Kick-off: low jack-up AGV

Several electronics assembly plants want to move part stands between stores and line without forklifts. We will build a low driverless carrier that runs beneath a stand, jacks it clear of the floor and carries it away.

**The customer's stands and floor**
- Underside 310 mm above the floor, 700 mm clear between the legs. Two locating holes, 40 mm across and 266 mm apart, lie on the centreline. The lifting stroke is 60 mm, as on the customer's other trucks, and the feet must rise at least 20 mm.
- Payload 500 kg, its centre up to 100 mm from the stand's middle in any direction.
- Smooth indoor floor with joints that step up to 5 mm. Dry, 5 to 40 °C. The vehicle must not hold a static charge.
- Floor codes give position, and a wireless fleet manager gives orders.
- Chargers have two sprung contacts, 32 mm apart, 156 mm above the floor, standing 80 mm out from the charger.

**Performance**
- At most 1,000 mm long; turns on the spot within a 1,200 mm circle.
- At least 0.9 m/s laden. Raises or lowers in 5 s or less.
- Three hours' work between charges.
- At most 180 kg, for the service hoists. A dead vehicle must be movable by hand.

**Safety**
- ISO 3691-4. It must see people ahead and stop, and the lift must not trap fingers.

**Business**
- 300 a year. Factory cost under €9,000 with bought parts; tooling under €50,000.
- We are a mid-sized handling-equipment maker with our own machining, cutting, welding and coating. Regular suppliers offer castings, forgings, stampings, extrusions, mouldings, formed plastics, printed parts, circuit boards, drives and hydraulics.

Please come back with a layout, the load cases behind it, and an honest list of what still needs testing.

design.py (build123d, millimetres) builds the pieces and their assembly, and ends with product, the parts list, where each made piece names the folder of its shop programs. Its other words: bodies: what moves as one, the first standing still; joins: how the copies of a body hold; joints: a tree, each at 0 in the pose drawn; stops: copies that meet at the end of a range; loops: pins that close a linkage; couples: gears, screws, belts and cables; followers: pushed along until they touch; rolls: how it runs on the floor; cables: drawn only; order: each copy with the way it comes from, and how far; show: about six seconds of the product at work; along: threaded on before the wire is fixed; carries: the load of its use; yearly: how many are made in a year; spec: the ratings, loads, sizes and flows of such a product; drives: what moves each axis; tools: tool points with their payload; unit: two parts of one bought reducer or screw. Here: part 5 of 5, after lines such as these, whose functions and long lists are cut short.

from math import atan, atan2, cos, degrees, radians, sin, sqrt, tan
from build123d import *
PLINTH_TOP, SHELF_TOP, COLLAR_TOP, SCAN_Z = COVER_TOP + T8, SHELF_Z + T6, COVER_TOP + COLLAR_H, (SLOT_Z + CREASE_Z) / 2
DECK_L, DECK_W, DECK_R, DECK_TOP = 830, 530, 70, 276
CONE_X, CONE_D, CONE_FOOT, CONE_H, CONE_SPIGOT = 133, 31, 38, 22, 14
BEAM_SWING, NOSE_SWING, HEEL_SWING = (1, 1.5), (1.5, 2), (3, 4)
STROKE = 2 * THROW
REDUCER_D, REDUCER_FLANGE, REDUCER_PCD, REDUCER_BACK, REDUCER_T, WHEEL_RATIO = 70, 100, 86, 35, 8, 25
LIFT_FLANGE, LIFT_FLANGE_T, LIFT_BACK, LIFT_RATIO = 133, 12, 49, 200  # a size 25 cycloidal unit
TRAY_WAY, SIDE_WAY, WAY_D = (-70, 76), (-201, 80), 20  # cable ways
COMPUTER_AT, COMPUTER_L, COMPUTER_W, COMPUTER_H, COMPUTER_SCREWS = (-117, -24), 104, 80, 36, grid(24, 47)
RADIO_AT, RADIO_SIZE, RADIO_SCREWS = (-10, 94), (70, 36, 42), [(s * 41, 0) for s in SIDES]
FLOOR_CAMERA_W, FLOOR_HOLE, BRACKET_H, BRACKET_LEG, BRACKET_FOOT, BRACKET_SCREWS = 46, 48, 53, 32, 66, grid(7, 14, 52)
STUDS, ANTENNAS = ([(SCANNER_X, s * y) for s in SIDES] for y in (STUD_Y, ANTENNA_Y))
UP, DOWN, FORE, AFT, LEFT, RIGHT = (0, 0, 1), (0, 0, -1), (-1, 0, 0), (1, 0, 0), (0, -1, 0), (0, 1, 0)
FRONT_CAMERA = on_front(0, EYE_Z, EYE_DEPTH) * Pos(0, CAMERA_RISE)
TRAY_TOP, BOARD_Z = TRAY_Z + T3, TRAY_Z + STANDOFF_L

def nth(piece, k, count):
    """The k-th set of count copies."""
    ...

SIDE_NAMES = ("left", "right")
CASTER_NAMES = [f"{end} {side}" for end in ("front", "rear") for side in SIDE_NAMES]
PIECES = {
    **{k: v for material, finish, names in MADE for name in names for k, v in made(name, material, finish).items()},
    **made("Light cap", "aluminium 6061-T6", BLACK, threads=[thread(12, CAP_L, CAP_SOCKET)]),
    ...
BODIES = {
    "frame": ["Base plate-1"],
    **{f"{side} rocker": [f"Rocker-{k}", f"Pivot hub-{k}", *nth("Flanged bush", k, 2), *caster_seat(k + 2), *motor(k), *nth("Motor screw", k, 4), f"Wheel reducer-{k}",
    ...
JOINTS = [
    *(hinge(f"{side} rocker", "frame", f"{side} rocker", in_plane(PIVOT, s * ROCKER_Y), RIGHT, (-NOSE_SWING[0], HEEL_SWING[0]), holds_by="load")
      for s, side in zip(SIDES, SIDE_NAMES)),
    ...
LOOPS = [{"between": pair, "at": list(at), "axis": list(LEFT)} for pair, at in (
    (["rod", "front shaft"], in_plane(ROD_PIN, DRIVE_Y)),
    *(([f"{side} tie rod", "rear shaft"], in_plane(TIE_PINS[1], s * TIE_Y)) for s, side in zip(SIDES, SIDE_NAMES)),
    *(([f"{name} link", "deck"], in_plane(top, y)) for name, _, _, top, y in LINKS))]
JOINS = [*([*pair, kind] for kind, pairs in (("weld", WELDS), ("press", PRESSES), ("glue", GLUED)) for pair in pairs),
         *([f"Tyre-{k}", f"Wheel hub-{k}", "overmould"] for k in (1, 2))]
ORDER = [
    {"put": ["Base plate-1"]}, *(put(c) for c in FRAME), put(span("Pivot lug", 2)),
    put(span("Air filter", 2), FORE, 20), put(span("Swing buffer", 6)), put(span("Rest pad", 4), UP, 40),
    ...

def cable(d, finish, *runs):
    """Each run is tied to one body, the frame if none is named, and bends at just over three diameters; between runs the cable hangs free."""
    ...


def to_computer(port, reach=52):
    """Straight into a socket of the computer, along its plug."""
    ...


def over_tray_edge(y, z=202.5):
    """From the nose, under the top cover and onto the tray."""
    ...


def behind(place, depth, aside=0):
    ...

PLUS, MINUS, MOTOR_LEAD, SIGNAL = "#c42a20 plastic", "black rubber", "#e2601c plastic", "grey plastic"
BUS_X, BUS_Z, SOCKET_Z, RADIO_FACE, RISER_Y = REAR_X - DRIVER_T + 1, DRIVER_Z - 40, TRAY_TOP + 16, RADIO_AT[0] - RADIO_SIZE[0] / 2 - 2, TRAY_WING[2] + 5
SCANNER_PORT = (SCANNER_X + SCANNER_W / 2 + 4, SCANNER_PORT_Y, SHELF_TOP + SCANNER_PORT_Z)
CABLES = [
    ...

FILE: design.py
    cable(4, SIGNAL, [(RADIO_FACE, RADIO_AT[1], SOCKET_Z), *to_computer("radio", RADIO_AT[1] - COMPUTER_AT[1] - COMPUTER_W / 2 - 2)]),
    cable(4, SIGNAL, [SCANNER_PORT, (-200, *SCANNER_PORT[1:]), (-180, 56, 203), (-165, 80, 204), *to_computer("scanner", 62)]),
    cable(4, SIGNAL, [behind(FRONT_CAMERA, 12), behind(FRONT_CAMERA, 27), (-366, 16, 152), (-325, 46, 168), *over_tray_edge(45, 206.5)[:2], (-172, 70, 206.5),
                      *to_computer("front camera")]),
    cable(3, SIGNAL, [(-FLOOR_CAMERA_W / 2, -8, 88), (-34, -8, 88), (-34, -8, 125), (-20, TRAY_WAY[1], 180), (*TRAY_WAY, 180), (*TRAY_WAY, SOCKET_Z),
                      *to_computer("floor camera", TRAY_WAY[1] - COMPUTER_AT[1] - COMPUTER_W / 2 - 2)]),
    cable(3, MINUS, [(*ANTENNAS[0], PLINTH_TOP - 17), (*ANTENNAS[0], 192), (-312, -55, 192), (-312, 54, 192), (-250, 54, 198), (-200, 40, 206), (-168, 40, 206), (-150, 44, 232),
                     (-90, RADIO_AT[1] - 9, 233.4), (RADIO_FACE, RADIO_AT[1] - 9, TRAY_TOP + 34)]),
    cable(3, MINUS, [(*ANTENNAS[1], PLINTH_TOP - 17), (*ANTENNAS[1], 192), (-245, 56, 194), (-228, 55, 207), (-168, 55, 207), (-150, 62, 230),
                     (-100, RADIO_AT[1] + 9, 233.4), (RADIO_FACE, RADIO_AT[1] + 9, TRAY_TOP + 34)]),
]

PAYLOAD, LIFT_TORQUE = 500, 200  # kg and N m
LOAD = round(PAYLOAD * 9.81)
product = {
    "name": "Jack-up AGV",
    "yearly": 300,
    "pieces": PIECES,
    "bodies": BODIES,
    "joins": JOINS,
    "joints": JOINTS,
    "loops": LOOPS,
    "stops": [{"joint": joint, "at": at, "between": [arm, f"Swing buffer-{k}"]} for joint, arm, pairs in (
        *((f"{side} rocker", f"Rocker-{k}", ((-NOSE_SWING[0], k), (HEEL_SWING[0], k + 2))) for k, side in enumerate(SIDE_NAMES, 1)),
        ("beam", "Caster beam-1", ((BEAM_SWING[0], 5), (-BEAM_SWING[0], 6)))) for at, k in pairs],
    "couples": [*({"follows": f"{side} rotor", "drive": f"{side} wheel", "ratio": WHEEL_RATIO, "between": [f"Wheel reducer sun-{k}", f"Wheel reducer output-{k}"], "unit": True}
                  for k, side in enumerate(SIDE_NAMES, 1)),
                {"follows": "lift rotor", "drive": "lift crank", "ratio": -LIFT_RATIO, "between": ["Lift reducer input-1", "Lift reducer output-1"], "unit": True}],
    "followers": [{"joint": "guard", "between": ["Finger guard-1", "Guard hook-1"], "toward": -1}],
    "drives": [*({"joint": f"{side} wheel", "by": [f"Motor stator-{k}", f"Motor rotor-{k}"], "rated": 30, "peak": 60, "speed": 720, "brake": True}
                 for k, side in enumerate(SIDE_NAMES, 1)),
               {"joint": "lift crank", "by": ["Motor stator-3", "Motor rotor-3"], "rated": LIFT_TORQUE, "peak": 2 * LIFT_TORQUE, "speed": 90, "brake": True}],
    "tools": [{"on": "Deck-1", "at": [0, 0, DECK_TOP], "payload_kg": PAYLOAD}],
    "rolls": {"along": list(FORE), "wheels": [*([f"{side} wheel", f"Tyre-{k}"] for k, side in enumerate(SIDE_NAMES, 1)),
                                              *([f"{name} caster", *nth("Caster tyre", k, 2)] for k, name in enumerate(CASTER_NAMES, 1))]},
    "carries": [{"on": ["Deck-1"], "newtons": LOAD}],
    "cables": CABLES,
    "order": ORDER,
    "show": [{"move": {f"{name} swivel": 180 for name in CASTER_NAMES}, "seconds": 0.3},
             {"move": {"roll": 250}, "seconds": 1.2}, {"light": True, "seconds": 0.2}, {"move": {"lift crank": 180}, "seconds": 2},
             {"move": {"roll": 450}, "seconds": 1.1}, {"move": {"lift crank": 70}, "seconds": 1.2}, {"move": {"lift crank": 0}, "seconds": 2, "steady": True}],
    "spec": {"size": [900, 590, DECK_TOP + CONE_H], "grams": 140000,
             "volts": 48, "watts": 1200,
             "work": [{"drive": "lift crank", "by": "motor", "out": "lift", "travel": STROKE, "newtons": LOAD, "rated": 1000 * LIFT_TORQUE}]},
}
